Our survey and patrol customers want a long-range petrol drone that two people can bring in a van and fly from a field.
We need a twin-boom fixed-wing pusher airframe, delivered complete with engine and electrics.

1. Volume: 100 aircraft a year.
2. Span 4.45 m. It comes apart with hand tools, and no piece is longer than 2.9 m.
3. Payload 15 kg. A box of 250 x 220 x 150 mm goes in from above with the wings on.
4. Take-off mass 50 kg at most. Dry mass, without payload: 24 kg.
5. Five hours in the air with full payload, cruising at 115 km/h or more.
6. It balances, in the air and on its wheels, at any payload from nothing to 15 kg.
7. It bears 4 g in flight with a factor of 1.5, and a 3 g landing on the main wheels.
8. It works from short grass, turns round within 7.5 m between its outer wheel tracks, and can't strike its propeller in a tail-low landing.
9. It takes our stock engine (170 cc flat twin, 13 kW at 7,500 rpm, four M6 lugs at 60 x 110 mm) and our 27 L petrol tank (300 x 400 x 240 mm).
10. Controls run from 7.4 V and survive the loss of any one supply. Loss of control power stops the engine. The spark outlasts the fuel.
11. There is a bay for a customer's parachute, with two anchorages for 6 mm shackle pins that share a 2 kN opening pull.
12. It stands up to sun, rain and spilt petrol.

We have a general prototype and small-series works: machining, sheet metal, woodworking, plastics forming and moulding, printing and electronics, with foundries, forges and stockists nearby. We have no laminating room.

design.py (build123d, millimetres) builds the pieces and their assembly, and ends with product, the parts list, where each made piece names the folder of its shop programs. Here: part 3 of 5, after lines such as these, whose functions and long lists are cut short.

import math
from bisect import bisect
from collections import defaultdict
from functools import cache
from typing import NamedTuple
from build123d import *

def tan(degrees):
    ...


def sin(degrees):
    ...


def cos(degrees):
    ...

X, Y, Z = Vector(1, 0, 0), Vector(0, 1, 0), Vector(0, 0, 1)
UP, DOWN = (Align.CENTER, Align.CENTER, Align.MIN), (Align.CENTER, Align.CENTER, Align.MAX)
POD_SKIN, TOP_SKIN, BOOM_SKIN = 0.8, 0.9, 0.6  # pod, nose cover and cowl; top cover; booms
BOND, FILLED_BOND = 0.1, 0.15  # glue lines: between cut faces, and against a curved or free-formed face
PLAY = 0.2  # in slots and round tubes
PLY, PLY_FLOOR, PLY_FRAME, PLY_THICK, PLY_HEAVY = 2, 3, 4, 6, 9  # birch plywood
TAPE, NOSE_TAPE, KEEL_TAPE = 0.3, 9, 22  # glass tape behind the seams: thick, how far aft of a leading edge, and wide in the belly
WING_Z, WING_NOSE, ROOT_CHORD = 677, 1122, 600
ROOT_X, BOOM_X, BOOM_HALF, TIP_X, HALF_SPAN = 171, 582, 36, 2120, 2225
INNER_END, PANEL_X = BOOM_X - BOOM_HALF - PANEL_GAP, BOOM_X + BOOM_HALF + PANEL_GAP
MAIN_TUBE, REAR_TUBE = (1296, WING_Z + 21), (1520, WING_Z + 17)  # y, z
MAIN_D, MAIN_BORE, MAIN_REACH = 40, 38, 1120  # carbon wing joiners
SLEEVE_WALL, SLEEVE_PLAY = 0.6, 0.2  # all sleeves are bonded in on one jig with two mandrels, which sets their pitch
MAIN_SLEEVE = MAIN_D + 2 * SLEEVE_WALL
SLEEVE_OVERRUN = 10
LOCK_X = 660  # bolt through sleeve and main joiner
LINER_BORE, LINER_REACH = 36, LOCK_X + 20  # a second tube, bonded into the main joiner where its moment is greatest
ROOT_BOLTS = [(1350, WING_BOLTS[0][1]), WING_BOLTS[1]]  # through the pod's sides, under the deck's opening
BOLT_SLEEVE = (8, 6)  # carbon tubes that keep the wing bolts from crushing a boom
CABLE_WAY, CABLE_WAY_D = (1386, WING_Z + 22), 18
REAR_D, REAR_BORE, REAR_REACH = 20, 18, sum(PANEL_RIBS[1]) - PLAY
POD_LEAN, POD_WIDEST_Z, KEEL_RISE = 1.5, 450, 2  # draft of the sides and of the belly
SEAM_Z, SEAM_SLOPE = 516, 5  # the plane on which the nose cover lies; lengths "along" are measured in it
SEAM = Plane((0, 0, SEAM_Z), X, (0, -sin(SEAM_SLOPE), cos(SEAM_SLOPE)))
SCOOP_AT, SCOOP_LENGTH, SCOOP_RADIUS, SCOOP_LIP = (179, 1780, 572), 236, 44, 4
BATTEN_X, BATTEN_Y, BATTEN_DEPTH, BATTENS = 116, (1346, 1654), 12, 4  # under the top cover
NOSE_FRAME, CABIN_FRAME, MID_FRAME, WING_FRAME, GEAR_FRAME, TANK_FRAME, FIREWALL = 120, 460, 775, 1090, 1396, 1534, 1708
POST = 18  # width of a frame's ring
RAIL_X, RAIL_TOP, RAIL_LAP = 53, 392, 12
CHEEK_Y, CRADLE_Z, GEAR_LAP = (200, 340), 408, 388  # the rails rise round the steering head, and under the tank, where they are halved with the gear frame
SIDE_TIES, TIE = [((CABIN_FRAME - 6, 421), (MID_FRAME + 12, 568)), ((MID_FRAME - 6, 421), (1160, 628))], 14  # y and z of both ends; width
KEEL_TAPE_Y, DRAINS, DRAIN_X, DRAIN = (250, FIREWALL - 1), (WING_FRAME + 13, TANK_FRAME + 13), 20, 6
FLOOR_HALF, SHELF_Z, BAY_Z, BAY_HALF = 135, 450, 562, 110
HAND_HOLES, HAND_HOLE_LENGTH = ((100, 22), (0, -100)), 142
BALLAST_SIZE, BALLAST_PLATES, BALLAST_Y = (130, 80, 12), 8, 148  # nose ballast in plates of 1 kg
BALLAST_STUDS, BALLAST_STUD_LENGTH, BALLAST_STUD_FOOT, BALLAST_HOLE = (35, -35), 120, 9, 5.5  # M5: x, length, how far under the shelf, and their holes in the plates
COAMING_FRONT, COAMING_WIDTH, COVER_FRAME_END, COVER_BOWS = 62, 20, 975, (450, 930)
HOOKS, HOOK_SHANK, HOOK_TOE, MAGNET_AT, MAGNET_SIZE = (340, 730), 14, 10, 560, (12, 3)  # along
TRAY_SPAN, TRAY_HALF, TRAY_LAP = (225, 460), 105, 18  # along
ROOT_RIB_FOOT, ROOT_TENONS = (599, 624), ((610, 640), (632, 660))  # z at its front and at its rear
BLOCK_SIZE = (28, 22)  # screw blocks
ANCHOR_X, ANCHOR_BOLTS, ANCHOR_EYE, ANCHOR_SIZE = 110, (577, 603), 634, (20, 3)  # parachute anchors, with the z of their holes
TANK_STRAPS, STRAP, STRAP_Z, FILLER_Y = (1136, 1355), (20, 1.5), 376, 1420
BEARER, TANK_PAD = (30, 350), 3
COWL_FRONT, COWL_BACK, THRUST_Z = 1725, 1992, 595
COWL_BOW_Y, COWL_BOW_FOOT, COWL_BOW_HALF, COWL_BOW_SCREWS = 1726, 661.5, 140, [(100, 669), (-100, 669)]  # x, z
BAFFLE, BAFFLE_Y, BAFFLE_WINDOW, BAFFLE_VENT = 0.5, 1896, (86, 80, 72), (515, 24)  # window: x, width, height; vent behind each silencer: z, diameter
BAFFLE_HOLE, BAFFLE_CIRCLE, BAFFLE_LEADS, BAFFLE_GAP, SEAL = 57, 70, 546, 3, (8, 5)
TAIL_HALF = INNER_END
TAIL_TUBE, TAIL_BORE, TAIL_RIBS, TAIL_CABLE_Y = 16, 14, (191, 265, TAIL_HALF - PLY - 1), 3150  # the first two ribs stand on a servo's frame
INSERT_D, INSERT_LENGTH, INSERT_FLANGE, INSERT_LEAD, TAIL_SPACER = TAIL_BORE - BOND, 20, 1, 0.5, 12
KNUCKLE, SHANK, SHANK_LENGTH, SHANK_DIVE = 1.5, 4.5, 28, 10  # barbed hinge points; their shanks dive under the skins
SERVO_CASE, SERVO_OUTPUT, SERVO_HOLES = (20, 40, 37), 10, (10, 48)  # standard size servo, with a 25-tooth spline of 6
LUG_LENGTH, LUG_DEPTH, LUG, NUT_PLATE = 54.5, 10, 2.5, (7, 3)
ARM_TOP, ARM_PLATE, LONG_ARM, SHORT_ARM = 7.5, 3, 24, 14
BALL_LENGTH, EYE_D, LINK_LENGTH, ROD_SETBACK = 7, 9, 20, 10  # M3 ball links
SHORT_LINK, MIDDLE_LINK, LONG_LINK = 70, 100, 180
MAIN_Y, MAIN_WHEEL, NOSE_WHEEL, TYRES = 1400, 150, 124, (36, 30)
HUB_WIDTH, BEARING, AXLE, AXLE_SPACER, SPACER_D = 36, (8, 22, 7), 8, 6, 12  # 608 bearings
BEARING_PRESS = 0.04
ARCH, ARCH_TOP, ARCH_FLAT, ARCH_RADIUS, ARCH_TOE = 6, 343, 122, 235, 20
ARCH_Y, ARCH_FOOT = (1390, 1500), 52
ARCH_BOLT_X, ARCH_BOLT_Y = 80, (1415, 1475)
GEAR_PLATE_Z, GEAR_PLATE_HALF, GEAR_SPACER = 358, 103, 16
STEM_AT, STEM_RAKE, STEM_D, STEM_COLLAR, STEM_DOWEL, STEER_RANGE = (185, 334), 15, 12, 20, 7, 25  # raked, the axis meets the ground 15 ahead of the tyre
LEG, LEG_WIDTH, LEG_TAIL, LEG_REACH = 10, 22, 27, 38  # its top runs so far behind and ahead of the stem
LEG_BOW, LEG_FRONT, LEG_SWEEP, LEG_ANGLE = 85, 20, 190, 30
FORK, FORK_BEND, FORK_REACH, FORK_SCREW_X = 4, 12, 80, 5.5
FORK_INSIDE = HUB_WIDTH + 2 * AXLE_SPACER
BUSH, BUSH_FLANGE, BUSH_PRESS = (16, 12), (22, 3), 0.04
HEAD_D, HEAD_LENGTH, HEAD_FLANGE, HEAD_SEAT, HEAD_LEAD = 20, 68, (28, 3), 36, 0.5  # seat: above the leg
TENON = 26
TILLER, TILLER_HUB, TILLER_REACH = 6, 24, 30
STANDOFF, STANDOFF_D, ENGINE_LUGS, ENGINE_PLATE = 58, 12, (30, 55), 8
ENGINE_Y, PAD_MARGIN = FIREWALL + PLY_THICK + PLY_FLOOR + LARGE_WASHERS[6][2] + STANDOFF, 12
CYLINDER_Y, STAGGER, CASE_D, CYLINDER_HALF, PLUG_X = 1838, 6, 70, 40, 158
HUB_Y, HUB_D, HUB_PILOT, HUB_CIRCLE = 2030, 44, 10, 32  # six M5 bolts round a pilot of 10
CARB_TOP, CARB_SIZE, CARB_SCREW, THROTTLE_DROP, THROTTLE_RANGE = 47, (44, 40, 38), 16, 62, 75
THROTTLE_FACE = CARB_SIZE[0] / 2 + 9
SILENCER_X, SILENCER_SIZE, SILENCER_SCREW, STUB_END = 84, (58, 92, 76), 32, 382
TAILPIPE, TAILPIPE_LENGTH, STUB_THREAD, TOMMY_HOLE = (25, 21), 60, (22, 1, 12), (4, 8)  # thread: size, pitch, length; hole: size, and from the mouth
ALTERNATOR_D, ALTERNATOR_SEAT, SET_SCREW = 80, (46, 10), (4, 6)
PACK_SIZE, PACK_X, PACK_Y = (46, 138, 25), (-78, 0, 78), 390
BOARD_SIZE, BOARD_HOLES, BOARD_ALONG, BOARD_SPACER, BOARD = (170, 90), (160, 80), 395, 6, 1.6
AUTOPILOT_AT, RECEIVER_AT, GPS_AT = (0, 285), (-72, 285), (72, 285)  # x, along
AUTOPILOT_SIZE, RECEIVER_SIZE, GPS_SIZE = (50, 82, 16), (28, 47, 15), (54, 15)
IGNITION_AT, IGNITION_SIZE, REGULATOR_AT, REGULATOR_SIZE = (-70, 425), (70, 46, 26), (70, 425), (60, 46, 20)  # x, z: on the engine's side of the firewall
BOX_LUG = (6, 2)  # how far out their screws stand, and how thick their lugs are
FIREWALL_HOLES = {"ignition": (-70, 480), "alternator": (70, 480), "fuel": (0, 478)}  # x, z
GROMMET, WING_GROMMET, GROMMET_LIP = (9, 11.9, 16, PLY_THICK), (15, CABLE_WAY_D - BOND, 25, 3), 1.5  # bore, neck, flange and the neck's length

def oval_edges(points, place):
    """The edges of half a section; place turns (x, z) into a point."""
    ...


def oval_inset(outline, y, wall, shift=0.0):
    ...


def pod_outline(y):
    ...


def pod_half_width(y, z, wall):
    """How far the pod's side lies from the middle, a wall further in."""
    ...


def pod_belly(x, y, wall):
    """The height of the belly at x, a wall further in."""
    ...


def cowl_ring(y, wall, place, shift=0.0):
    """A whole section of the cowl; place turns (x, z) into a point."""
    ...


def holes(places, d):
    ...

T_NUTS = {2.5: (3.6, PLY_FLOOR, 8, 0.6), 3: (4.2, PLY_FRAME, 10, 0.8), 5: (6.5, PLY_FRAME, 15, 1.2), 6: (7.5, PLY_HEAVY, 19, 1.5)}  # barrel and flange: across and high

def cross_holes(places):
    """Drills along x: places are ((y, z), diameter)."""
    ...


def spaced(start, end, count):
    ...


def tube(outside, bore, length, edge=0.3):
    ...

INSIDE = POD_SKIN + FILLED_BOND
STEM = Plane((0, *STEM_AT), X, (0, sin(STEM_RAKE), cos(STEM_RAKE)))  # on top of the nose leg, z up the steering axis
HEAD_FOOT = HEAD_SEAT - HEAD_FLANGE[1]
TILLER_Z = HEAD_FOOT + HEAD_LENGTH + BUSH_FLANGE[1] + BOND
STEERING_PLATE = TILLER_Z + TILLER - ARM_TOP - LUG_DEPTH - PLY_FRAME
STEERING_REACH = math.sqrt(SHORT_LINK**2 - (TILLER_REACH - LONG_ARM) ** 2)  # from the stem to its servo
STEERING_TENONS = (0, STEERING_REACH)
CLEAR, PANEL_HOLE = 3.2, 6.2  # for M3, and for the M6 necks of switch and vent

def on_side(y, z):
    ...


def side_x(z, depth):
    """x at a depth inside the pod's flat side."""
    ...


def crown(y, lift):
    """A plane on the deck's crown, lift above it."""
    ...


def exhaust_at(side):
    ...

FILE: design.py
SEAL_BACK = BAFFLE_Y + BAFFLE + SEAL[1]


def baffle_screws():
    return [(BAFFLE_CIRCLE / 2 * cos(turn), THRUST_Z + BAFFLE_CIRCLE / 2 * sin(turn)) for turn in range(45, 360, 90)]


def make_cooling_baffle():
    """Screwed to the engine just behind the cylinders, so that the air from the scoops leaves through their fins and past the silencers."""
    with BuildPart() as baffle:
        with BuildSketch():
            add(Face(cowl_ring(SEAL_BACK, POD_SKIN + BAFFLE_GAP, Vector)))
            with Locations(*((side * BAFFLE_WINDOW[0], THRUST_Z) for side in (1, -1))):
                RectangleRounded(*BAFFLE_WINDOW[1:], 16, mode=Mode.SUBTRACT)
            holes([(side * SILENCER_X, BAFFLE_VENT[0]) for side in (1, -1)], BAFFLE_VENT[1])
            holes([(0, THRUST_Z)], BAFFLE_HOLE)
            with Locations((0, THRUST_Z - BAFFLE_HOLE / 2)):
                RectangleRounded(15, 9, 1, mode=Mode.SUBTRACT)  # passes the Hall sensor
            holes([(0, BAFFLE_LEADS)], GROMMET[1] + BOND)
            holes(baffle_screws(), CLEAR)
        extrude(amount=BAFFLE)
    return baffle.part


def make_baffle_seal():
    """The cowl's rear seat: it is pushed onto this strip."""
    with BuildPart() as seal:
        with BuildSketch():
            add(Face(cowl_ring(SEAL_BACK, POD_SKIN - 0.5, Vector)))
            add(Face(cowl_ring(SEAL_BACK, POD_SKIN - 0.5 + SEAL[0], Vector)), mode=Mode.SUBTRACT)
        extrude(amount=SEAL[1])
    return seal.part


def seam_z(y):
    return SEAM_Z + y * tan(SEAM_SLOPE)


def pod_section(y, thick=0):
    """What fits inside the pod over a length, in (x, z)."""
    front, back = (oval_inset(pod_outline, at, INSIDE) for at in (y, y + thick))
    points = [(min(a[0], b[0]), (max if k < 5 else min)(a[1], b[1])) for k, (a, b) in enumerate(zip(front, back))]
    halves = [oval_edges(points, lambda x, z: Vector(way * x, z)) for way in (1, -1)]
    return Wire(halves[0] + [edge.reversed() for edge in halves[1][::-1]])


def frame_outline(y, thick):
    add(Face(pod_section(y, thick)))


def rail_slots(lap=RAIL_TOP - RAIL_LAP):
    with Locations(*((side * (RAIL_X + PLY_FRAME / 2), lap + BOND) for side in (1, -1))):
        Rectangle(PLY_FRAME + PLAY, 80, align=(Align.CENTER, Align.MAX), mode=Mode.SUBTRACT)


def keel_section(y, half, low, high):
    """A shallow V over the belly's seam, between two heights above the glue line."""
    keel = oval_inset(pod_outline, y, INSIDE)[0][1]
    return [(x, keel + abs(x) * tan(KEEL_RISE) + height) for height, way in ((low, 1), (high, -1)) for x in (-way * half, 0, way * half)]


def keel_notch(y):
    Polygon(*keel_section(y + PLY_FRAME, KEEL_TAPE / 2 + 2 * PLAY, -5, TAPE + BOND), align=None, mode=Mode.SUBTRACT)


def make_keel_tape():
    """The strap behind the hulls' butt seam."""
    with BuildPart() as tape:
        add(Solid.make_loft([Wire.make_polygon([(x, y, z) for x, z in keel_section(y, KEEL_TAPE / 2, 0, TAPE)]) for y in spaced(*KEEL_TAPE_Y, 36)]))
    return tape.part


def side_slots(low, high, inner, outer=-30):
    """Cuts a frame for what lies along the pod's sides, between two heights and two depths."""
    for side in (1, -1):
        Polygon(*[(side * side_x(z, depth), z) for z, depth in ((low, inner), (low, outer), (high, outer), (high, inner))][::side], align=None, mode=Mode.SUBTRACT)


def tie_slots(y):
    for (front, low), (back, high) in SIDE_TIES:
        if front < y < back:
            slope = (high - low) / (back - front)
            half, z = (TIE / 2 + BOND) * math.hypot(1, slope), low + (y - front) * slope
            side_slots(z - half, z + PLY_FRAME * slope + half, PLY_FRAME + PLY_FLOOR + 2 * BOND, PLY_FRAME)


def make_side_tie(number):
    """A diagonal that hangs one frame of the cabin on the next, so that the hull's thin side needn't; the rear one laps onto the root rib."""
    start, end = (Vector(on_side(*point)) for point in SIDE_TIES[number - 1])
    with BuildPart() as tie:
        with BuildSketch():
            SlotCenterPoint((start + end) / 2, end, TIE)
        extrude(amount=PLY_FLOOR)
    return tie.part


def opening(half, bottom, top, radius):
    with Locations((0, (bottom + top) / 2)):
        RectangleRounded(2 * half, top - bottom, radius, mode=Mode.SUBTRACT)


def frame_half(y):
    return round(pod_half_width(y, seam_z(y), INSIDE)) - POST


def open_frame(y, bar_z, radius, bevel_stock=0):
    """A frame of the cabin: two posts under the coaming, and a bar that carries floor or shelf."""
    with BuildPart() as frame:
        with BuildSketch():
            frame_outline(y + bevel_stock, PLY_FRAME)
            split(bisect_by=Plane.XZ.offset(BOND + PLY_FRAME / cos(SEAM_SLOPE) - seam_z(y)), keep=Keep.TOP)
            opening(frame_half(y), bar_z, 800, radius)
            rail_slots()
            if y == CABIN_FRAME:
                opening(110, RAIL_TOP + 4, bar_z - 18, 16)
            if y == NOSE_FRAME:
                opening(RAIL_X - 8, RAIL_TOP - 10, bar_z - 20, 20)
            else:
                opening(RAIL_X - 12, RAIL_TOP - 48, RAIL_TOP - 14, 12)
                keel_notch(y)
                tie_slots(y)
        extrude(amount=PLY_FRAME)
    return frame.part


def nose_frame_blank():
    return open_frame(NOSE_FRAME, SHELF_Z, 8, bevel_stock=PLY_FRAME + 2)


def make_nose_frame():
    """Its edge is bevelled to the taper of the nose."""
    with BuildPart() as frame:
        add(nose_frame_blank())
        add(Solid.make_loft([pod_section(NOSE_FRAME + PLY_FRAME - z).moved(Location((0, 0, z))) for z in (-0.5, PLY_FRAME + 0.5)], ruled=True), mode=Mode.INTERSECT)
    return frame.part


def make_cabin_frame():
    return open_frame(CABIN_FRAME, SHELF_Z, 20)


MID_CORNER = 55


def make_mid_frame():
    return open_frame(MID_FRAME, RAIL_TOP, MID_CORNER)


def make_wing_frame():
    """The tank comes out through it."""
    with BuildPart() as frame:
        with BuildSketch():
            frame_outline(WING_FRAME, PLY_FRAME)
            opening(frame_half(WING_FRAME), RAIL_TOP + 8, 690, 40)
            opening(RAIL_X - 12, RAIL_TOP - 38, RAIL_TOP - 8, 12)
            rail_slots()
            keel_notch(WING_FRAME)
            tie_slots(WING_FRAME)
            side_slots(ROOT_TENONS[0][0] - BOND, ROOT_TENONS[0][1] + BOND, PLY_FRAME + BOND)
        extrude(amount=PLY_FRAME)
    return frame.part


def make_gear_frame():
    """Stands on the gear plate over the wheels, and leads their load up both sides into the root ribs."""
    with BuildPart() as frame:
        with BuildSketch():
            frame_outline(GEAR_FRAME, PLY_THICK)
            split(bisect_by=Plane.XZ.offset(-ROOT_RIB_FOOT[0] - 40), keep=Keep.TOP)
            opening(frame_half(GEAR_FRAME), CRADLE_Z, 800, 30)
            with Locations((0, GEAR_PLATE_Z + PLY_HEAVY + BOND)):
                Rectangle(2 * GEAR_PLATE_HALF + PLAY, 60, align=(Align.CENTER, Align.MAX), mode=Mode.SUBTRACT)
            rail_slots(GEAR_LAP)
            side_slots(ROOT_RIB_FOOT[0] - BOND, 760, PLY_FRAME + BOND)
        extrude(amount=PLY_THICK)
    return frame.part


def make_tank_frame():
    with BuildPart() as frame:
        with BuildSketch():
            frame_outline(TANK_FRAME, PLY_FRAME)
            opening(frame_half(TANK_FRAME), CRADLE_Z + 12, BAY_Z - 16, 45)
            opening(frame_half(TANK_FRAME) - 5, ANCHOR_EYE - 12, 696, 22)
            opening(ANCHOR_X - 35, BAY_Z + 5, ANCHOR_BOLTS[1], 15)
            opening(RAIL_X - 12, RAIL_TOP - 22, CRADLE_Z - 2, 12)
            holes([(side * ANCHOR_X, z) for side in (1, -1) for z in ANCHOR_BOLTS], 5.5)
            rail_slots()
            keel_notch(TANK_FRAME)
            side_slots(ROOT_RIB_FOOT[1] - PLAY, 760, PLY_FRAME + BOND)
            with Locations(*((side * (BATTEN_X + PLY / 2), crown(TANK_FRAME + PLY_FRAME, -BATTEN_DEPTH - 1).origin.Z) for side in (1, -1))):
                Rectangle(3 * PLY, 30, align=(Align.CENTER, Align.MIN), mode=Mode.SUBTRACT)
        extrude(amount=PLY_FRAME)
    return frame.part


def make_anchor_plate():
    """Takes the shackle of a parachute's bridle."""
    with BuildPart() as plate:
        with BuildSketch():
            with Locations((0, (ANCHOR_BOLTS[0] + ANCHOR_EYE) / 2)):
                SlotCenterToCenter(ANCHOR_EYE - ANCHOR_BOLTS[0], ANCHOR_SIZE[0], rotation=90)
            holes([(0, z) for z in ANCHOR_BOLTS], 5.5)
            holes([(0, ANCHOR_EYE)], 8)
        extrude(amount=ANCHOR_SIZE[1])
    return plate.part


def engine_lugs():
    return [(x * ENGINE_LUGS[0], THRUST_Z + z * ENGINE_LUGS[1]) for z in (1, -1) for x in (1, -1)]


THROTTLE_AXIS = Vector(THROTTLE_FACE + BALL_LENGTH / 2, CYLINDER_Y, THRUST_Z - THROTTLE_DROP)


def box_screws(at, size):
    return [(at[0] + side * (size[0] / 2 + BOX_LUG[0]), at[1]) for side in (1, -1)]


def make_firewall():
    scoop = (SCOOP_RADIUS + INSIDE) * math.sqrt(1 - ((SCOOP_AT[1] - FIREWALL - PLY_THICK) / (SCOOP_LENGTH + INSIDE)) ** 2)
    with BuildPart() as wall:
        with BuildSketch() as outline:
            frame_outline(FIREWALL, PLY_THICK)
            split(bisect_by=Plane.XZ.offset(INSIDE + 0.7 - pod_outline(FIREWALL + PLY_THICK)[-1][1]), keep=Keep.TOP)
            holes([(side * SCOOP_AT[0], SCOOP_AT[2]) for side in (1, -1)], 2 * scoop)
            fillet([v for v in outline.vertices() if abs(math.hypot(abs(v.X) - SCOOP_AT[0], v.Y - SCOOP_AT[2]) - scoop) < 0.01 and abs(v.Y - SCOOP_AT[2]) > 1], SCOOP_LIP)
            holes([(side * ROOT_X, WING_Z + 2) for side in (1, -1)], 14)  # clear of the deck's corners
            holes(engine_lugs(), T_NUTS[6][0] + BOND)
            holes([(THROTTLE_AXIS.X, THROTTLE_AXIS.Z - SHORT_ARM + 2)], 13)
            holes(FIREWALL_HOLES.values(), GROMMET[1] + BOND)
            holes([*box_screws(IGNITION_AT, IGNITION_SIZE), *box_screws(REGULATOR_AT, REGULATOR_SIZE), *COWL_BOW_SCREWS], CLEAR)
            side_slots(ROOT_TENONS[1][0] - BOND, ROOT_TENONS[1][1] + BOND, PLY_FRAME + BOND)
        extrude(amount=PLY_THICK)
    return wall.part


def make_engine_pad():
    """Doubles the firewall under the engine's standoffs; their large washers draw down onto the T-nuts' barrels, metal to metal."""
    with BuildPart() as pad:
        with BuildSketch():
            with Locations((0, THRUST_Z)):
                RectangleRounded(*(2 * (lug + PAD_MARGIN) for lug in ENGINE_LUGS), PAD_MARGIN)
            holes(engine_lugs(), T_NUTS[6][0] + BOND)
        extrude(amount=PLY_FLOOR)
    return pad.part


def make_keel_rail():
    stations = [NOSE_FRAME - 6, 140, 170, 205, 250, 310, 400, *range(500, FIREWALL - 50, 100), FIREWALL - BOND]
    belly = [(y, min(pod_belly(RAIL_X + PLY_FRAME, y, INSIDE), RAIL_TOP - RAIL_LAP - 4)) for y in stations[1:]]
    cradle = [(TANK_FRAME + 2, RAIL_TOP), (TANK_FRAME + 2, CRADLE_Z), (WING_FRAME + 30, CRADLE_Z), (WING_FRAME + 10, RAIL_TOP)]
    cheek = [(CHEEK_Y[1], RAIL_TOP), (CHEEK_Y[0], SHELF_Z), (NOSE_FRAME + 2, SHELF_Z), (NOSE_FRAME + 2, RAIL_TOP)]
    with BuildPart() as rail:
        with BuildSketch():
            Polygon((stations[0], pod_belly(RAIL_X + PLY_FRAME, stations[0], INSIDE)), *belly, (stations[-1], RAIL_TOP), *cradle, *cheek, (stations[0], RAIL_TOP), align=None)
            with Locations(*((y + PLY_FRAME / 2, RAIL_TOP - RAIL_LAP) for y in (NOSE_FRAME, CABIN_FRAME, MID_FRAME, WING_FRAME, TANK_FRAME))):
                Rectangle(PLY_FRAME + PLAY, 80, align=(Align.CENTER, Align.MIN), mode=Mode.SUBTRACT)
            with Locations((GEAR_FRAME + PLY_THICK / 2, GEAR_LAP)):
                Rectangle(PLY_THICK + PLAY, 80, align=(Align.CENTER, Align.MIN), mode=Mode.SUBTRACT)
            with Locations((sum(ARCH_Y) / 2, GEAR_PLATE_Z + PLY_HEAVY + BOND)):
                Rectangle(ARCH_Y[1] - ARCH_Y[0] + PLAY, 60, align=(Align.CENTER, Align.MAX), mode=Mode.SUBTRACT)
            for aft, up, thick in ((0, HEAD_SEAT, PLY_THICK), *((aft, STEERING_PLATE, PLY_FRAME) for aft in STEERING_TENONS)):
                with Locations(tuple(STEM.from_local_coords((0, aft, up + thick / 2)))[1:]):
                    Rectangle(TENON + PLAY, thick + PLAY, rotation=-STEM_RAKE, mode=Mode.SUBTRACT)
            holes([(NOSE_FRAME + 36, 414)], 40)
            with Locations(*((y, 363) for y in (380, 540, 690, 860, 1010))):
                SlotOverall(130, 30, mode=Mode.SUBTRACT)
            with Locations((sum(TANK_STRAPS) / 2, STRAP_Z)):
                SlotOverall(150, 28, mode=Mode.SUBTRACT)
            with Locations(*((y, STRAP_Z) for y in TANK_STRAPS)):
                SlotOverall(STRAP[0] + 8, 6, mode=Mode.SUBTRACT)
        extrude(amount=PLY_FRAME)
    return rail.part


def tank_strip(thick):
    with BuildPart() as strip:
        with BuildSketch():
            Rectangle(*BEARER)
        extrude(amount=thick)
    return strip.part


def make_tank_bearer():
    return tank_strip(PLY)


def make_tank_pad():
    return tank_strip(TANK_PAD)


def arch_bolts():
    return [(side * ARCH_BOLT_X, y) for y in ARCH_BOLT_Y for side in (1, -1)]


def make_gear_plate():
    with BuildPart() as plate:
        with BuildSketch():
            with Locations((0, sum(ARCH_Y) / 2)):
                Rectangle(2 * GEAR_PLATE_HALF, ARCH_Y[1] - ARCH_Y[0])
            opening(RAIL_X - 8, GEAR_FRAME + 26, ARCH_Y[1] - 13, 15)
            holes(arch_bolts(), T_NUTS[6][0] + BOND)
        extrude(amount=PLY_HEAVY)
    return plate.part


def make_cabin_floor():
    front, back = CABIN_FRAME + PLY_FRAME + BOND, WING_FRAME - BOND
    with BuildPart() as floor:
        with BuildSketch():
            with Locations((0, (front + back) / 2)):
                Rectangle(2 * FLOOR_HALF, back - front)
                with GridLocations(96, 76, 3, 8):  # for the payload's straps
                    RectangleRounded(68, 64, 14, mode=Mode.SUBTRACT)
            with Locations(*((side * FLOOR_HALF, MID_FRAME + PLY_FRAME / 2) for side in (1, -1))):
                Rectangle(2 * (FLOOR_HALF - frame_half(MID_FRAME) + MID_CORNER), PLY_FRAME + 2 * PLAY, mode=Mode.SUBTRACT)
        extrude(amount=PLY_FLOOR)
    return floor.part


def between_rails(front, back, tenons):
    """Adds a plate across the steering head, with tenons for the rails."""
    with Locations((0, (front + back) / 2)):
        Rectangle(2 * (RAIL_X - BOND), back - front)
    with Locations(*((0, aft) for aft in tenons)):
        Rectangle(2 * (RAIL_X + PLY_FRAME), TENON)
    holes([(0, 0)], HEAD_D + BOND)


def make_bush_plate():
    with BuildPart() as plate:
        with BuildSketch():
            between_rails(-TENON, TENON, [0])
        extrude(amount=PLY_THICK)
    return plate.part


def make_steering_plate():
    """Holds the top of the steering head, and the servo."""
    with BuildPart() as plate:
        with BuildSketch():
            between_rails(-TENON, STEERING_REACH + TENON, STEERING_TENONS)
            servo_pocket((0, STEERING_REACH))
            with Locations(*((side * 31, STEERING_REACH - 22) for side in (1, -1))):
                SlotOverall(66, 22, rotation=90, mode=Mode.SUBTRACT)
        extrude(amount=PLY_FRAME)
    return plate.part


def servo_pocket(at, turn=0):
    """Cuts the pocket and bolt holes of a standard servo whose output lies at a point."""
    with Locations(Pos(at) * Rot(0, 0, turn) * Pos(0, -SERVO_OUTPUT)):
        Rectangle(SERVO_CASE[0] + 1, SERVO_CASE[1] + 2 * PLAY, mode=Mode.SUBTRACT)
        with GridLocations(*SERVO_HOLES, 2, 2):
            Circle(CLEAR / 2, mode=Mode.SUBTRACT)


def make_servo_nut_plate():
    with BuildPart() as plate:
        with BuildSketch():
            RectangleRounded(SERVO_CASE[0], NUT_PLATE[0], 2)
            holes([(side * SERVO_HOLES[0] / 2, 0) for side in (1, -1)], 3)  # M3
        extrude(amount=NUT_PLATE[1])
    return plate.part


def make_nose_shelf():
    """The seat of the ballast, ahead of the opening over the steering, and of the three batteries behind it."""
    side = [(62, NOSE_FRAME - 8), (62, CHEEK_Y[0]), (64, 270), (112, 315), (112, CABIN_FRAME + PLY_FRAME + 4)]
    with BuildPart() as shelf:
        with BuildSketch():
            Polygon(*side, *((-x, y) for x, y in side[::-1]), align=None)
            holes([(x, BALLAST_Y) for x in BALLAST_STUDS], T_NUTS[5][0] + BOND)
            opening(RAIL_X - 8, STEM_AT[0] + 3, 308, 10)
            with Locations(*((x + way * (PACK_SIZE[0] + STRAP[1]) / 2, PACK_Y) for x in PACK_X for way in (1, -1))):
                SlotOverall(STRAP[0] + 6, 5, rotation=90, mode=Mode.SUBTRACT)
            with Locations(*((x, PACK_Y) for x in PACK_X)):
                SlotOverall(104, 28, rotation=90, mode=Mode.SUBTRACT)
        extrude(amount=PLY_FRAME)
    return shelf.part


def make_ballast_plate():
    """Lies across both keel rails; austenitic steel, as the compass stands just behind it."""
    with BuildPart() as plate:
        with BuildSketch():
            RectangleRounded(*BALLAST_SIZE[:2], 6)
            holes([(x, 0) for x in BALLAST_STUDS], BALLAST_HOLE)
        extrude(amount=BALLAST_SIZE[2])
    return plate.part


def seam_half(along, levels):
    """Half the room inside the pod for a plate that lies between two levels above the seam."""
    return min(pod_half_width(p.Y, p.Z, INSIDE) for p in (SEAM.from_local_coords((0, along, level)) for level in levels))


def seam_outline(front, back, levels, margin=0):
    """The outline of a plate that follows the pod's sides, in the seam's plane."""
    stations = [front + (back - front) * (k / 32) ** 1.4 for k in range(33)]
    with BuildSketch() as plate:
        with BuildLine():
            left, right = (Spline(*((way * (seam_half(along, levels) - margin), along) for along in stations)) for way in (1, -1))
            Line(left @ 0, right @ 0)
            Line(left @ 1, right @ 1)
        make_face()
    return plate.sketch


def on_rim(along):
    return [(side * round(seam_half(along, (0,)) - COAMING_WIDTH / 2), along) for side in (1, -1)]


def tray_screws():
    return [(side * (TRAY_HALF - 10), along) for along in (TRAY_SPAN[0] + TRAY_LAP / 2, TRAY_SPAN[1] - TRAY_LAP / 2) for side in (1, -1)]


def make_coaming():
    """The stiff rim of the cabin, with two bars for the tray, and open behind them for payload and tank; the cover's hooks slide aft under it."""
    levels, end = (0, -PLY_FRAME), (WING_FRAME - BOND - PLY_FRAME * sin(SEAM_SLOPE)) / cos(SEAM_SLOPE)
    with BuildPart() as coaming:
        with BuildSketch():
            add(seam_outline(COAMING_FRONT, end, levels))
            for span in ((COAMING_FRONT + COAMING_WIDTH + 20, TRAY_SPAN[0] - 2), (TRAY_SPAN[0] + TRAY_LAP, TRAY_SPAN[1] - TRAY_LAP), (TRAY_SPAN[1] + 2, end + 10)):
                add(seam_outline(*span, levels, COAMING_WIDTH), mode=Mode.SUBTRACT)
            holes(on_rim(MAGNET_AT), MAGNET_SIZE[0] + BOND)
            holes(tray_screws(), T_NUTS[3][0] + BOND)
            with Locations(*((x, along + HOOK_SHANK / 2 + PLAY) for at in HOOKS for x, along in on_rim(at))):
                Rectangle(PLY_FRAME + 2 * PLAY, HOOK_SHANK + HOOK_TOE + 3, align=(Align.CENTER, Align.MAX), mode=Mode.SUBTRACT)
        extrude(amount=PLY_FRAME)
    return coaming.part


def make_cover_frame():
    levels = (BOND, BOND + PLY_FLOOR)
    with BuildPart() as frame:
        with BuildSketch():
            add(seam_outline(COAMING_FRONT, COVER_FRAME_END, levels))
            add(seam_outline(COAMING_FRONT + COAMING_WIDTH + 20, COVER_FRAME_END + 10, levels, COAMING_WIDTH), mode=Mode.SUBTRACT)
            holes(on_rim(MAGNET_AT), MAGNET_SIZE[0] + BOND)
            with Locations(*(spot for at in HOOKS for spot in on_rim(at))):
                Rectangle(PLY_FRAME + PLAY, HOOK_SHANK + PLAY, mode=Mode.SUBTRACT)
        extrude(amount=PLY_FLOOR)
    return frame.part


def make_cover_hook():
    half, under = HOOK_SHANK / 2, -PLY_FRAME - 2 * PLAY
    with BuildPart() as hook:
        with BuildSketch():
            Polygon((-half, BOND + PLY_FLOOR), (-half, under - 9), (half + HOOK_TOE, under - 9), (half + HOOK_TOE, under - 1.2), (half + HOOK_TOE / 2, under), (half, under), (half, BOND + PLY_FLOOR), align=None)
        extrude(amount=PLY_FRAME)
    return hook.part


def make_cover_bow(number):
    y = COVER_BOWS[number - 1]
    inner = oval_inset(pod_outline, y, 18)
    with BuildPart() as bow:
        with BuildSketch():
            frame_outline(y, PLY_FLOOR)
            halves = [oval_edges(inner, lambda x, z: Vector(way * x, z)) for way in (1, -1)]
            add(Face(Wire(halves[0] + [edge.reversed() for edge in halves[1][::-1]])), mode=Mode.SUBTRACT)
            split(bisect_by=Plane.XZ.offset(-seam_z(y + PLY_FLOOR) - (PLY_FLOOR + BOND) / cos(SEAM_SLOPE)), keep=Keep.BOTTOM)
        extrude(amount=PLY_FLOOR)
    return bow.part


def board_screws():
    return [(x * BOARD_HOLES[0] / 2, y * BOARD_HOLES[1] / 2) for y in (-1, 1) for x in (1, 0, -1)]


def make_avionics_tray():
    with BuildPart() as tray:
        with BuildSketch():
            with Locations((0, sum(TRAY_SPAN) / 2)):
                RectangleRounded(2 * TRAY_HALF, TRAY_SPAN[1] - TRAY_SPAN[0], 8)
            holes(tray_screws(), CLEAR)
            holes([(x, BOARD_ALONG + y) for x, y in board_screws()], CLEAR)
            with Locations(*((side * BOARD_HOLES[0] / 4, BOARD_ALONG - 3) for side in (1, -1))):
                RectangleRounded(BOARD_HOLES[0] / 2 - 16, BOARD_SIZE[1], 12, mode=Mode.SUBTRACT)
            with Locations(AUTOPILOT_AT):
                RectangleRounded(AUTOPILOT_SIZE[0] - 20, AUTOPILOT_SIZE[1] - 24, 10, mode=Mode.SUBTRACT)
            holes([GPS_AT], GPS_SIZE[0] - 24)
        extrude(amount=PLY_FLOOR)
    return tray.part

def make_root_rib():
    """Lies against hull and deck, stands on the gear frame, and leads the joiners' load by its tenons into wing frame and firewall."""
    stations = [WING_FRAME + PLY_FRAME + BOND, 1140, 1190, 1240, 1290, 1360, 1420, 1480, 1540, 1600, FIREWALL - BOND]
    foot = zip((stations[0], GEAR_FRAME + 40, GEAR_FRAME + 100, stations[-1]), (z for z in ROOT_RIB_FOOT for _ in range(2)))
    with BuildPart() as rib:
        with BuildSketch():
            Polygon(*(on_side(*point) for point in [*foot, *((y, pod_outline(y)[5][1] - 2) for y in stations[::-1])][::-1]), align=None)
            for (low, high), (front, back) in zip(ROOT_TENONS, ((WING_FRAME, stations[1]), (stations[-2], FIREWALL + PLY_THICK))):
                Polygon(on_side(front, high), on_side(back, high), on_side(back, low), on_side(front, low), align=None)
            holes([on_side(*MAIN_TUBE)], MAIN_D + 2 * PLAY)
            holes([on_side(*REAR_TUBE)], REAR_D + 2 * PLAY)
            holes([on_side(*bolt) for bolt in ROOT_BOLTS], 5.5)
            with Locations(on_side(CABLE_WAY[0] + 32, CABLE_WAY[1] - 2)):
                SlotOverall(100, 30, mode=Mode.SUBTRACT)
            with Locations(on_side(MAIN_TUBE[0] - 20, 638)):
                SlotOverall(170, 34, mode=Mode.SUBTRACT)
            holes([on_side(y, z) for y, z in ((1225, 688), (1470, 650), (1610, 660), (1655, 655))], 28)
        extrude(amount=PLY_FRAME)
    return rib.part


def make_bay_floor():
    """Through its two hand holes the throttle servo and the hoses are reached."""
    with BuildPart() as floor:
        with BuildSketch():
            with Locations((0, TANK_FRAME + PLY_FRAME + BOND)):
                Rectangle(2 * BAY_HALF, FIREWALL - TANK_FRAME - PLY_FRAME - 2 * BOND, align=(Align.CENTER, Align.MIN))
            for left, right in HAND_HOLES:
                with Locations(((left + right) / 2, (TANK_FRAME + PLY_FRAME + FIREWALL) / 2)):
                    RectangleRounded(left - right, HAND_HOLE_LENGTH, 20, mode=Mode.SUBTRACT)
        extrude(amount=PLY)
    return floor.part


def make_throttle_bracket():
    servo_y = THROTTLE_AXIS.Y - LONG_LINK
    with BuildPart() as bracket:
        with BuildSketch():
            Polygon((servo_y - 62, BAY_Z - BOND), (servo_y - 48, THROTTLE_AXIS.Z - 22), (FIREWALL - BOND, THROTTLE_AXIS.Z - 22), (FIREWALL - BOND, BAY_Z - BOND), align=None)
            servo_pocket((servo_y, THROTTLE_AXIS.Z), -90)
        extrude(amount=PLY_FRAME)
    return bracket.part


def make_screw_block():
    with BuildPart() as block:
        with BuildSketch():
            Rectangle(*BLOCK_SIZE)
            holes([(0, 0)], T_NUTS[3][0] + BOND)
        extrude(amount=PLY_FRAME)
    return block.part


def make_power_board():
    with BuildPart() as board:
        with BuildSketch():
            RectangleRounded(*BOARD_SIZE, 3)
            holes(board_screws(), CLEAR)
        extrude(amount=BOARD)
    return board.part


# ================================================================ Landing gear
ARCH_ARC = math.pi / 2 * ARCH_RADIUS
ARCH_X, ARCH_KNEE = ARCH_FLAT + ARCH_RADIUS, ARCH_TOP - ARCH / 2 - ARCH_RADIUS
ARCH_CORNER = 6


def arch_edges(share):
    """Front and rear edge y, a share of the way round the bow."""
    return [top + (MAIN_Y + way * ARCH_FOOT / 2 - top) * share for top, way in zip(ARCH_Y, (-1, 1))]


def make_main_gear_arch():
    with BuildPart() as arch:
        for k in range(10):
            turn, (front, back) = 10 * k, arch_edges(k / 9)
            with BuildSketch(Plane((ARCH_FLAT + ARCH_RADIUS * sin(turn), (front + back) / 2, ARCH_KNEE + ARCH_RADIUS * cos(turn)), Y, (cos(turn), 0, -sin(turn)))):
                Rectangle(back - front, ARCH)
        loft()
        with BuildSketch(Plane.YZ.offset(ARCH_X - ARCH / 2)) as foot:
            with Locations((MAIN_Y, ARCH_KNEE)):
                Rectangle(ARCH_FOOT, ARCH_KNEE - MAIN_WHEEL / 2 + ARCH_TOE, align=(Align.CENTER, Align.MAX))
            fillet(foot.vertices().group_by(Axis.Y)[0], ARCH_CORNER)
            holes([(MAIN_Y, MAIN_WHEEL / 2)], AXLE + PLAY)
        extrude(amount=ARCH)
        mirror(about=Plane.YZ)
        with BuildSketch(Plane.XY.offset(ARCH_TOP)):
            with Locations((0, sum(ARCH_Y) / 2)):
                Rectangle(2 * ARCH_FLAT, ARCH_Y[1] - ARCH_Y[0])
            holes(arch_bolts(), 6.6)
        extrude(amount=-ARCH)
    return arch.part


def make_gear_spacer():
    return tube(GEAR_SPACER, 6.6, GEAR_PLATE_Z - ARCH_TOP)


def make_axle_spacer():
    return tube(SPACER_D, AXLE + PLAY, AXLE_SPACER)


def make_hub_spacer():
    return tube(SPACER_D, AXLE + PLAY, HUB_WIDTH - 2 * BEARING[2])


LEG_WAY = Vector(0, sin(LEG_ANGLE), -cos(LEG_ANGLE))
LEG_BOW_CENTRE = STEM.from_local_coords((0, -LEG_REACH, -LEG / 2 - LEG_BOW))
LEG_KNEE = LEG_BOW_CENTRE + Vector(0, LEG_SWEEP * (1 - cos(LEG_ANGLE)) - LEG_BOW, -LEG_FRONT - LEG_SWEEP * sin(LEG_ANGLE))
NOSE_AXLE = LEG_KNEE + LEG_WAY * ((LEG_KNEE.Z - NOSE_WHEEL / 2) / cos(LEG_ANGLE))
LEG_FOOT = Plane(NOSE_AXLE - LEG_WAY * FORK_REACH, X, LEG_WAY)
LEG_END = Plane(STEM.from_local_coords((0, LEG_TAIL, -LEG / 2)), X, -STEM.y_dir)
FORK_THREAD, DOWEL, DOWEL_DEPTH, STEM_THREAD = 15, 3, 7, 18


def make_nose_leg():
    with BuildPart() as leg:
        with BuildLine(Plane.YZ):
            top = PolarLine((LEG_END.origin.Y, LEG_END.origin.Z), LEG_TAIL + LEG_REACH, 180 - STEM_RAKE)
            bow = JernArc(top @ 1, top % 1, LEG_BOW, 90 + STEM_RAKE)
            front = PolarLine(bow @ 1, LEG_FRONT, -90)
            sweep_back = JernArc(front @ 1, front % 1, LEG_SWEEP, LEG_ANGLE)
            Line(sweep_back @ 1, (LEG_FOOT.origin.Y, LEG_FOOT.origin.Z))
        with BuildSketch(LEG_END):
            Rectangle(LEG_WIDTH, LEG)
        sweep()
        with Locations(STEM):
            Hole(6.6 / 2, LEG)
            with Locations((0, STEM_DOWEL)):
                Hole(DOWEL / 2, LEG)
        with Locations(LEG_FOOT), Locations((FORK_SCREW_X, 0), (-FORK_SCREW_X, 0)):
            Hole(5 / 2, FORK_THREAD)  # M5
    return leg.part


def make_nose_fork():
    """Its back lies on z = 0, and its arms run up z."""
    half, length = FORK_INSIDE / 2, FORK_REACH + LEG_WIDTH / 2
    with BuildPart() as fork:
        with BuildSketch(Plane.XZ) as section:
            Polygon((half + FORK, length), (half, length), (half, FORK), (-half, FORK), (-half, length), (-half - FORK, length), (-half - FORK, 0), (half + FORK, 0), align=None)
            fillet(section.vertices().group_by(Axis.Y)[0], FORK_BEND + FORK)
            fillet([v for v in section.vertices() if abs(v.Y - FORK) < 0.01], FORK_BEND)
        extrude(amount=LEG_WIDTH / 2, both=True)
        cross_holes([((0, FORK_REACH), AXLE + PLAY)])
        with Locations((FORK_SCREW_X, 0, FORK), (-FORK_SCREW_X, 0, FORK)):
            Hole(5.5 / 2)
    return fork.part


SHELF_TOP = SHELF_Z + PLY_FRAME
STEM_SHOULDER, STEM_TOP = HEAD_FOOT - BUSH_FLANGE[1] - PLAY, TILLER_Z + TILLER + 4
STEM_PLAY, STEM_LEAD, TILLER_PIN = 0.04, 0.8, 3.1


def make_steering_stem():
    with BuildPart() as stem:
        Cylinder(STEM_COLLAR / 2, STEM_SHOULDER, align=(Align.CENTER, Align.CENTER, Align.MIN))
        Cylinder((STEM_D - STEM_PLAY) / 2, STEM_TOP, align=(Align.CENTER, Align.CENTER, Align.MIN))
        chamfer(stem.edges().group_by(Axis.Z)[-1], STEM_LEAD)
        with Locations(Plane.XY.rotated((180, 0, 0))):
            Hole(6 / 2, STEM_THREAD)  # M6
            with Locations((0, -STEM_DOWEL)):
                Hole(DOWEL / 2, DOWEL_DEPTH + 1)
        with Locations(Plane.XZ), Locations((0, TILLER_Z + TILLER / 2)):
            Cylinder(TILLER_PIN / 2, STEM_COLLAR, mode=Mode.SUBTRACT)
    return stem.part


def make_steering_head():
    """Both bushes are pressed into its one reamed bore, which keeps them in line."""
    with BuildPart() as head:
        Cylinder(HEAD_FLANGE[0] / 2, HEAD_FLANGE[1], align=UP)
        Cylinder(HEAD_D / 2, HEAD_LENGTH, align=UP)
        Hole(BUSH[0] / 2)
        chamfer([*head.edges().group_by(Axis.Z)[-1], head.edges().group_by(Axis.Z)[0].sort_by(SortBy.RADIUS)[0]], HEAD_LEAD)
    return head.part


def make_tiller():
    with BuildPart() as tiller:
        with BuildSketch():
            RectangleRounded(TILLER_HUB, TILLER_HUB, 4)
            with Locations((TILLER_REACH / 2, 0)):
                SlotCenterToCenter(TILLER_REACH, 10)
            holes([(0, 0)], STEM_D)
            holes([(TILLER_REACH, 0)], 3)  # M3
        extrude(amount=TILLER)
        with Locations(Plane((0, TILLER_HUB / 2, TILLER / 2), X, Y)):
            Hole(TILLER_PIN / 2, TILLER_HUB / 2)
            Hole(3 / 2, TILLER_HUB)  # M3
    return tiller.part


def make_engine_standoff():
    return tube(STANDOFF_D, 6.6, STANDOFF, 0.5)


def make_tailpipe():
    """Screwed onto the silencer's stub through the cowl's floor, by a tommy bar and with high-temperature threadlocker; its mouth lies on z = 0."""
    with BuildPart() as pipe:
        add(tube(*TAILPIPE, TAILPIPE_LENGTH))
        with Locations((0, 0, TAILPIPE_LENGTH)):
            Hole(STUB_THREAD[0] / 2, STUB_THREAD[2] + 3)  # M22 x 1
        cross_holes([((0, TOMMY_HOLE[1]), TOMMY_HOLE[0])])
    return pipe.part


# ================================================================ Bought parts
CAP_HEADS = {3: (5.5, 3, 2.5), 5: (8.5, 5, 4), 6: (10, 6, 5), 8: (13, 8, 6)}  # across, high, key
NUTS = {3: (5.5, 2.4, 4), 5: (8, 4.4, 6), 8: (13, 6.8, 9.2)}  # across flats, hexagon, overall
WASHERS = {3: (3.2, 7, 0.5), 5: (5.3, 10, 1), 6: (6.4, 12, 1.6), 8: (8.4, 16, 1.6)}
BUTTON_HEADS, PAN_HEADS = {2.5: (4.7, 1.4, 1.5), 3: (5.7, 1.65, 2)}, {2.9: (5.5, 2.4)}


def turned(*profile):
    """A body of revolution about z from (radius, z) points."""
    with BuildPart() as part:
        with BuildSketch(Plane.XZ):
            Polygon(*profile, align=None)
        revolve(axis=Axis.Z)
    return part.part


def socket_screw(d, length, head, key):
    with BuildPart() as screw:
        add(turned((0, -length), (0.38 * d, -length), (d / 2, 0.12 * d - length), (d / 2, 0), *head, (0, head[-1][1])))
        with BuildSketch(Plane.XY.offset(head[-1][1])):
            RegularPolygon(key / 2, 6, major_radius=False)
        extrude(amount=-0.55 * head[-1][1], mode=Mode.SUBTRACT)
    return screw.part


def make_cap_screw(d, length):
    across, high, key = CAP_HEADS[d]
    return socket_screw(d, length, [(across / 2, 0), (across / 2, 0.9 * high), (across / 2 - 0.08 * d, high)], key)


def make_button_screw(d, length):
    """ISO 7380."""
    across, high, key = BUTTON_HEADS[d]
    return socket_screw(d, length, [(across / 2, 0), (across / 2, 0.15 * high), (0.455 * across, 0.4 * high), (0.37 * across, 0.7 * high), (0.22 * across, high)], key)


def make_tapping_screw(d, length):
    across, high = PAN_HEADS[d]
    with BuildPart() as screw:
        add(turned((0, -length), (0.1 * d, -length), (d / 2, 0.8 * d - length), (d / 2, 0), (across / 2, 0), (across / 2, 0.58 * high), (across / 3, high), (0, high)))
        with Locations(Pos(0, 0, high), Pos(0, 0, high) * Rot(0, 0, 90)):
            Box(0.55 * across, 0.2 * d, high, mode=Mode.SUBTRACT)
    return screw.part


def make_lock_nut(d):
    flats, high, overall = NUTS[d]
    with BuildPart() as nut:
        with BuildSketch():
            RegularPolygon(flats / 2, 6, major_radius=False)
        extrude(amount=high)
        with Locations((0, 0, high)):
            Cone(0.47 * flats, 0.4 * flats, overall - high, align=UP)
        Hole(d / 2)
    return nut.part


def make_washer(d, sizes=WASHERS):
    bore, outside, thick = sizes[d]
    return tube(outside, bore, thick, 0)


def make_set_screw(d, length):
    with BuildPart() as screw:
        add(turned((0, -length), (0.38 * d, -length), (d / 2, 0.12 * d - length), (d / 2, 0), (0, 0)))
        with BuildSketch():
            RegularPolygon(d / 4, 6, major_radius=False)
        extrude(amount=-0.58 * d, mode=Mode.SUBTRACT)
    return screw.part


def make_t_nut(d):
    """Its flange stands on z = 0, and its barrel points down."""
    barrel, deep, flange, thick = T_NUTS[d]
    return turned((d / 2, -deep + 0.2), (barrel / 2, -deep + 0.2), (barrel / 2, 0), (flange / 2, 0), (flange / 2, thick), (d / 2, thick))


def make_rod(length, d=3):
    return turned((0, 0), (d / 2, 0), (d / 2, 0.12 * d - length), (0.38 * d, -length), (0, -length))


def make_dowel():
    return turned((0, 0), (1.2, 0), (1.5, 0.3), (1.5, 13.7), (1.2, 14), (0, 14))


def make_magnet():
    with BuildPart() as magnet:
        Cylinder(MAGNET_SIZE[0] / 2, MAGNET_SIZE[1], align=UP)
        chamfer(magnet.edges().filter_by(GeomType.CIRCLE), 0.2)
    return magnet.part


def make_bearing_inner():
    return tube(12.5, BEARING[0], BEARING[2], 0)


def make_bearing_outer():
    return tube(BEARING[1], 13, BEARING[2])


def make_bush():
    """Its flange stands on z = 0."""
    outside, end = (BUSH[0] + BUSH_PRESS) / 2, BUSH_FLANGE[1] - BUSH[1]
    return turned((STEM_D / 2, end), (outside - 0.3, end), (outside, end + 0.6), (outside, 0), (BUSH_FLANGE[0] / 2, 0), (BUSH_FLANGE[0] / 2, BUSH_FLANGE[1]), (STEM_D / 2, BUSH_FLANGE[1]))


def make_board_spacer():
    return tube(6, CLEAR, BOARD_SPACER, 0)


COWL_SPACER = COWL_BOW_Y - FIREWALL - PLY_THICK


def make_cowl_spacer():
    return tube(8, CLEAR, COWL_SPACER, 0)


def make_grommet(sizes):
    """Its flange stands on z = 0."""
    (bore, neck, flange), deep = (d / 2 for d in sizes[:3]), sizes[3]
    return turned((bore, -deep), (neck, -deep), (neck, 0), (flange, 0), (flange - 0.5, GROMMET_LIP), (bore + 0.5, GROMMET_LIP), (bore, GROMMET_LIP - 0.5))


def wheel_hub(rim, width, spokes):
    with BuildPart() as hub:
        add(tube(2 * rim, 2 * rim - 9, width, 0.8).moved(Pos(0, 0, -width / 2)))
        Cylinder(15, HUB_WIDTH)
        with PolarLocations((rim + 10) / 2, spokes):
            Box(rim - 15, 30 / spokes + 1.5, width - 8)
        Hole(8)
        with Locations((0, 0, HUB_WIDTH / 2), (0, 0, -HUB_WIDTH / 2)):
            Cylinder((BEARING[1] - BEARING_PRESS) / 2, 2 * BEARING[2], mode=Mode.SUBTRACT)
    return hub.part


def tyre(d, rim, width):
    with BuildPart() as part:
        with BuildSketch(Plane.XZ) as section:
            with Locations((rim, 0)):
                Rectangle(d / 2 - rim, width, align=(Align.MIN, Align.CENTER))
            fillet(section.vertices().group_by(Axis.X)[-1], 0.45 * width)
            fillet(section.vertices().group_by(Axis.X)[0], 3)
        revolve(axis=Axis.Z)
    return part.part


MAIN_RIM, NOSE_RIM = 50, 43


def make_main_hub():
    return wheel_hub(MAIN_RIM, TYRES[0] - 6, 5)


def make_main_tyre():
    return tyre(MAIN_WHEEL, MAIN_RIM, TYRES[0])


def make_nose_hub():
    return wheel_hub(NOSE_RIM, TYRES[1] - 6, 12)


def make_nose_tyre():
    return tyre(NOSE_WHEEL, NOSE_RIM, TYRES[1])


def hinge_half(way):
    """Half a hinge point that turns about x, with its barbed shank along z: the fixed one (-1) has the fork and the pin."""
    barbs = [(radius, z) for start in (11, 15, 19) for radius, z in ((SHANK / 2, start), (SHANK / 2 - 0.4, start + 1.5), (SHANK / 2, start + 1.5))]
    with BuildPart() as half:
        add(turned((0, 0), (1, 0), (1.6, 1.2), (SHANK / 2, 4), *barbs, (SHANK / 2, SHANK_LENGTH - 4), (1, SHANK_LENGTH), (0, SHANK_LENGTH)))
        with Locations(Plane.YZ):
            Cylinder(KNUCKLE - 0.2, SHANK - 0.1)
            if way < 0:
                Cylinder(KNUCKLE + 0.1, SHANK / 3 + 0.2, mode=Mode.SUBTRACT)
                Cylinder(0.5, SHANK - 0.1)
            else:
                Cylinder(0.55, SHANK, mode=Mode.SUBTRACT)
                with Locations((0, 0, SHANK / 2), (0, 0, -SHANK / 2)):
                    Cylinder(KNUCKLE + 0.1, 2 * SHANK / 3, mode=Mode.SUBTRACT)
    return half.part


def make_fixed_leaf():
    return hinge_half(-1)


def make_moving_leaf():
    return hinge_half(1)


def make_servo_case():
    """Its top lies on z = 0, and its output on the z axis."""
    with BuildPart() as case:
        with Locations((0, -SERVO_OUTPUT, 0)):
            Box(*SERVO_CASE, align=DOWN)
        fillet(case.edges().filter_by(Axis.Z), 2)
        with BuildSketch(Plane.XY.offset(-LUG_DEPTH)):
            with Locations((0, -SERVO_OUTPUT)):
                RectangleRounded(SERVO_CASE[0] - 1, LUG_LENGTH, 2)
                with GridLocations(*SERVO_HOLES, 2, 2):
                    Circle(3.2 / 2, mode=Mode.SUBTRACT)
        extrude(amount=LUG)
        Cylinder(6.5, 2, align=UP)
        with Locations((0, 0, 2)):
            Hole(3.03, 10)
    return case.part


def make_servo_output(reach):
    """The splined shaft with its aluminium arm, which points along x, and the arm's screw."""
    with BuildPart() as output:
        add(turned((0, -7.9), (3, -7.9), (3, 2.1), (4.5, 2.1), (4.5, ARM_TOP), (2.7, ARM_TOP), (2.7, ARM_TOP + 0.6), (0, ARM_TOP + 0.6)))
        with BuildSketch(Plane.XY.offset(ARM_TOP)):
            with Locations((reach / 2, 0)):
                SlotCenterToCenter(reach, 7)
            holes([(reach, 0)], 3)  # M3
        extrude(amount=-ARM_PLATE)
    return output.part


def make_ball_link():
    with BuildPart() as link:
        Cylinder(EYE_D / 2, 4)
        with Locations(Plane.YZ.offset(EYE_D / 2 - 0.8)):
            Cylinder(5.5 / 2, LINK_LENGTH - EYE_D / 2 + 0.8, align=UP)
        with Locations(Plane.YZ.offset(LINK_LENGTH)):
            Hole(3 / 2, LINK_LENGTH - ROD_SETBACK + 2)  # M3
        Sphere(3.23, mode=Mode.SUBTRACT)
    return link.part


def make_link_ball():
    with BuildPart() as ball:
        Sphere(3.2)
        Cylinder(2.2, BALL_LENGTH)
        Cylinder(3.05 / 2, BALL_LENGTH, mode=Mode.SUBTRACT)
    return ball.part


def joiner(d, bore, half):
    with BuildPart() as part:
        with BuildSketch(Plane.YZ):
            Circle(d / 2)
            Circle(bore / 2, mode=Mode.SUBTRACT)
        extrude(amount=half, both=True)
        chamfer([e for e in part.edges().filter_by(GeomType.CIRCLE) if e.radius > bore / 2 + 0.01], 0.5)
    return part.part


def make_main_joiner():
    with BuildPart() as part:
        add(joiner(MAIN_D, MAIN_BORE, MAIN_REACH))
        with Locations((LOCK_X, 0, 0), (-LOCK_X, 0, 0)):
            Cylinder(5.5 / 2, MAIN_D, align=DOWN, mode=Mode.SUBTRACT)
    return part.part


def make_joiner_liner():
    """With a bonded M5 insert for each lock bolt."""
    with BuildPart() as part:
        add(joiner(MAIN_BORE - 2 * BOND, LINER_BORE, LINER_REACH))
        with Locations((LOCK_X, 0, 0.3 - LINER_BORE / 2), (-LOCK_X, 0, 0.3 - LINER_BORE / 2)):
            Cylinder(6, 13, align=UP)
            Cylinder(5 / 2, 30, mode=Mode.SUBTRACT)
    return part.part


def make_rear_joiner():
    return joiner(REAR_D, REAR_BORE, REAR_REACH)


def make_tail_tube():
    return joiner(TAIL_TUBE, TAIL_BORE, TAIL_HALF - INSERT_FLANGE)


def sleeve(d, length):
    return tube(d + 2 * SLEEVE_WALL, d + SLEEVE_PLAY, length, 0)


BOOM_SLEEVE = 2 * (BOOM_HALF - BOOM_SKIN - BOND)


def make_panel_main_sleeve():
    with BuildPart() as part:
        add(sleeve(MAIN_D, MAIN_REACH + SLEEVE_OVERRUN - PANEL_X))
        with Locations(Plane((0, -MAIN_SLEEVE / 2, LOCK_X - PANEL_X), X, -Y)):
            Hole(5.3 / 2, 5)
    return part.part


def make_panel_rear_sleeve():
    return sleeve(REAR_D, REAR_REACH - PANEL_X)


def make_inner_sleeve(d):
    return sleeve(d, INNER_END - ROOT_X)


def make_boom_sleeve(d):
    return sleeve(d, BOOM_SLEEVE)


BETWEEN_DOUBLERS = BOOM_SLEEVE - 2 * PLY


def make_bolt_sleeve():
    return tube(*BOLT_SLEEVE, BETWEEN_DOUBLERS, 0)


def along_y(y, way=1):
    """On the thrust line."""
    return Plane((0, y, THRUST_Z), X, Y * way)


CRANK_D, NOSE_END, BAFFLE_THREAD = 17, HUB_Y - 34, 9


def make_engine():
    """Crankcase, mounting plate, finned cylinders, spark plugs with their caps, reed block, Hall sensor, and the seats of baffle and alternator."""
    flange = [(CASE_D / 2, BAFFLE_Y - 11), (BAFFLE_CIRCLE / 2 + 6, BAFFLE_Y - 11), (BAFFLE_CIRCLE / 2 + 6, BAFFLE_Y), (BAFFLE_HOLE / 2 - 0.5, BAFFLE_Y)]
    nose = [(ALTERNATOR_SEAT[0] / 2, NOSE_END - ALTERNATOR_SEAT[1]), (ALTERNATOR_SEAT[0] / 2, NOSE_END)]
    with BuildPart() as engine:
        with BuildSketch(along_y(ENGINE_Y)):
            Circle(CASE_D / 2 + 4)
            for x, z in engine_lugs():
                SlotCenterPoint((x / 2, (THRUST_Z - z) / 2), (x, THRUST_Z - z), 17)
            holes([(x, THRUST_Z - z) for x, z in engine_lugs()], 6.5)
        extrude(amount=ENGINE_PLATE)
        with BuildSketch(Plane.XY.offset(THRUST_Z)):
            Polygon((0, ENGINE_Y), (CASE_D / 2, ENGINE_Y), *flange, *nose, (CRANK_D / 2 + 0.03, NOSE_END), (CRANK_D / 2 + 0.03, CYLINDER_Y + 40), (0, CYLINDER_Y + 40), align=None)
        revolve(axis=Axis((0, 0, THRUST_Z), Y))
        with Locations(*(facing((x, BAFFLE_Y, z), Y) for x, z in baffle_screws())):
            Hole(3 / 2, BAFFLE_THREAD)  # M3
        for side in (1, -1):
            y = exhaust_at(side)[1]
            barrel = Plane((0, y, THRUST_Z), Y, X * side)
            with Locations(barrel.offset(20)):
                Cylinder(29, 104, align=UP)
                Cylinder(8, PLUG_X - 20, align=UP)
            for k in range(12):
                with BuildSketch(barrel.offset(46 + 7 * k)):
                    RectangleRounded(min(70 + 5 * k, 90, 140 - 6 * k), min(66 + 4 * k, 2 * CYLINDER_HALF - 2, 130 - 6 * k), 16)
            extrude(amount=2)
            with Locations((side * SILENCER_X, y, THRUST_Z - CYLINDER_HALF - 2)):
                Box(24, 2 * SILENCER_SCREW + 14, 22, align=UP)
            with Locations(Plane((side * SILENCER_X, y, THRUST_Z - CYLINDER_HALF - 2), Y, -Z)):
                Hole(9, 14)
                with Locations((SILENCER_SCREW, 0), (-SILENCER_SCREW, 0)):
                    Hole(5 / 2, 16)  # M5
        with Locations((0, CYLINDER_Y, THRUST_Z - CARB_TOP)):
            Box(CARB_SIZE[0], CARB_SIZE[1] + 6, 25, align=UP)
        with Locations(Plane((0, CYLINDER_Y, THRUST_Z - CARB_TOP), X, -Z)):
            Hole(10, 16)
            with Locations((CARB_SCREW, CARB_SCREW - 2), (-CARB_SCREW, 2 - CARB_SCREW)):
                Hole(5 / 2, 16)  # M5
        with Locations((0, NOSE_END - 22, THRUST_Z - HUB_D / 2 - 3)):
            Box(12, 22, 12)
    return engine.part


HUB_THREAD, PILOT_LENGTH = 20, 48


def make_crankshaft():
    """Its hub's face lies on z = 0."""
    with BuildPart() as crank:
        add(turned((0, CYLINDER_Y + 40.2 - HUB_Y), (CRANK_D / 2, CYLINDER_Y + 40.2 - HUB_Y), (CRANK_D / 2, NOSE_END + 0.2 - HUB_Y), (HUB_D / 2, NOSE_END + 0.2 - HUB_Y), (HUB_D / 2, 0), (HUB_PILOT / 2, 0), (HUB_PILOT / 2, PILOT_LENGTH), (0, PILOT_LENGTH)))
        with PolarLocations(HUB_CIRCLE / 2, 6):
            Hole(5 / 2, HUB_THREAD)  # M5
        with Locations((0, 0, PILOT_LENGTH)):
            Hole(5 / 2, HUB_THREAD)  # M5
    return crank.part


STATOR_SCREW, ROTOR_SCREW = (ALTERNATOR_SEAT[0] / 2 + SET_SCREW[1], 4), (HUB_D / 2 + SET_SCREW[1], 31)  # radius and z of each set screw's top


def alternator_part(screw, *profile):
    """The front of its seat on the engine lies on z = 0, and its set screw on the x side."""
    with BuildPart() as part:
        add(turned(*profile))
        with Locations(Plane.YZ.offset(screw[0])), Locations((0, screw[1])):
            Hole(SET_SCREW[0] / 2, SET_SCREW[1] + 2)  # M4
    return part.part


def make_alternator_stator():
    bore, collar, seat_end = ALTERNATOR_SEAT[0] / 2 + 0.03, STATOR_SCREW[0], ALTERNATOR_SEAT[1]
    return alternator_part(STATOR_SCREW, (bore, 0), (collar, 0), (collar, 8), (ALTERNATOR_D / 2, 8), (ALTERNATOR_D / 2, 27), (ROTOR_SCREW[0] + 0.6, 27), (ROTOR_SCREW[0] + 0.6, seat_end), (bore, seat_end))


def make_alternator_rotor():
    bore, front = HUB_D / 2 + 0.03, ALTERNATOR_SEAT[1] + 1
    return alternator_part(ROTOR_SCREW, (bore, front), (ROTOR_SCREW[0], front), (ROTOR_SCREW[0], 35), (bore, 35))


def make_carburettor():
    """Its throttle shaft lies on the x axis."""
    top = THROTTLE_DROP - CARB_TOP
    with BuildPart() as carb:
        with Locations((0, 0, top)):
            Box(*CARB_SIZE, align=DOWN)
        fillet(carb.edges().filter_by(Axis.Z), 4)
        with Locations(Plane((0, -CARB_SIZE[1] / 2, -12), X, -Y)):
            Cylinder(2, 10, align=UP)  # fuel nipple
        Cylinder(11, 60, mode=Mode.SUBTRACT)
        with Locations((CARB_SCREW, 2 - CARB_SCREW, 0), (-CARB_SCREW, CARB_SCREW - 2, 0)):
            Cylinder(5.3 / 2, 60, mode=Mode.SUBTRACT)
        cross_holes([((0, 0), 5.06)])
    return carb.part


THROTTLE_LEVER = Vector(0, -sin(THROTTLE_RANGE / 2), -cos(THROTTLE_RANGE / 2))


def make_throttle():
    """Shaft, butterfly and lever, shut."""
    with BuildPart() as throttle:
        with Locations(Plane.YZ.offset(-CARB_SIZE[0] / 2 - 0.1)):
            Cylinder(2.5, THROTTLE_FACE + CARB_SIZE[0] / 2 + 0.1, align=UP)
            Cylinder(4, 1.5, align=DOWN)
        Cylinder(10.85, 0.8)
        with BuildSketch(Plane((THROTTLE_FACE, 0, 0), THROTTLE_LEVER, X)):
            with Locations((SHORT_ARM / 2, 0)):
                SlotCenterToCenter(SHORT_ARM, 8)
            holes([(SHORT_ARM, 0)], 3)  # M3
        extrude(amount=-ARM_PLATE)
        with Locations(Plane.YZ.offset(CARB_SIZE[0] / 2 + 0.1)):
            Cylinder(3.5, 6.5, align=UP)
    return throttle.part


STUB_LENGTH = THRUST_Z - CYLINDER_HALF - 2 - STUB_END
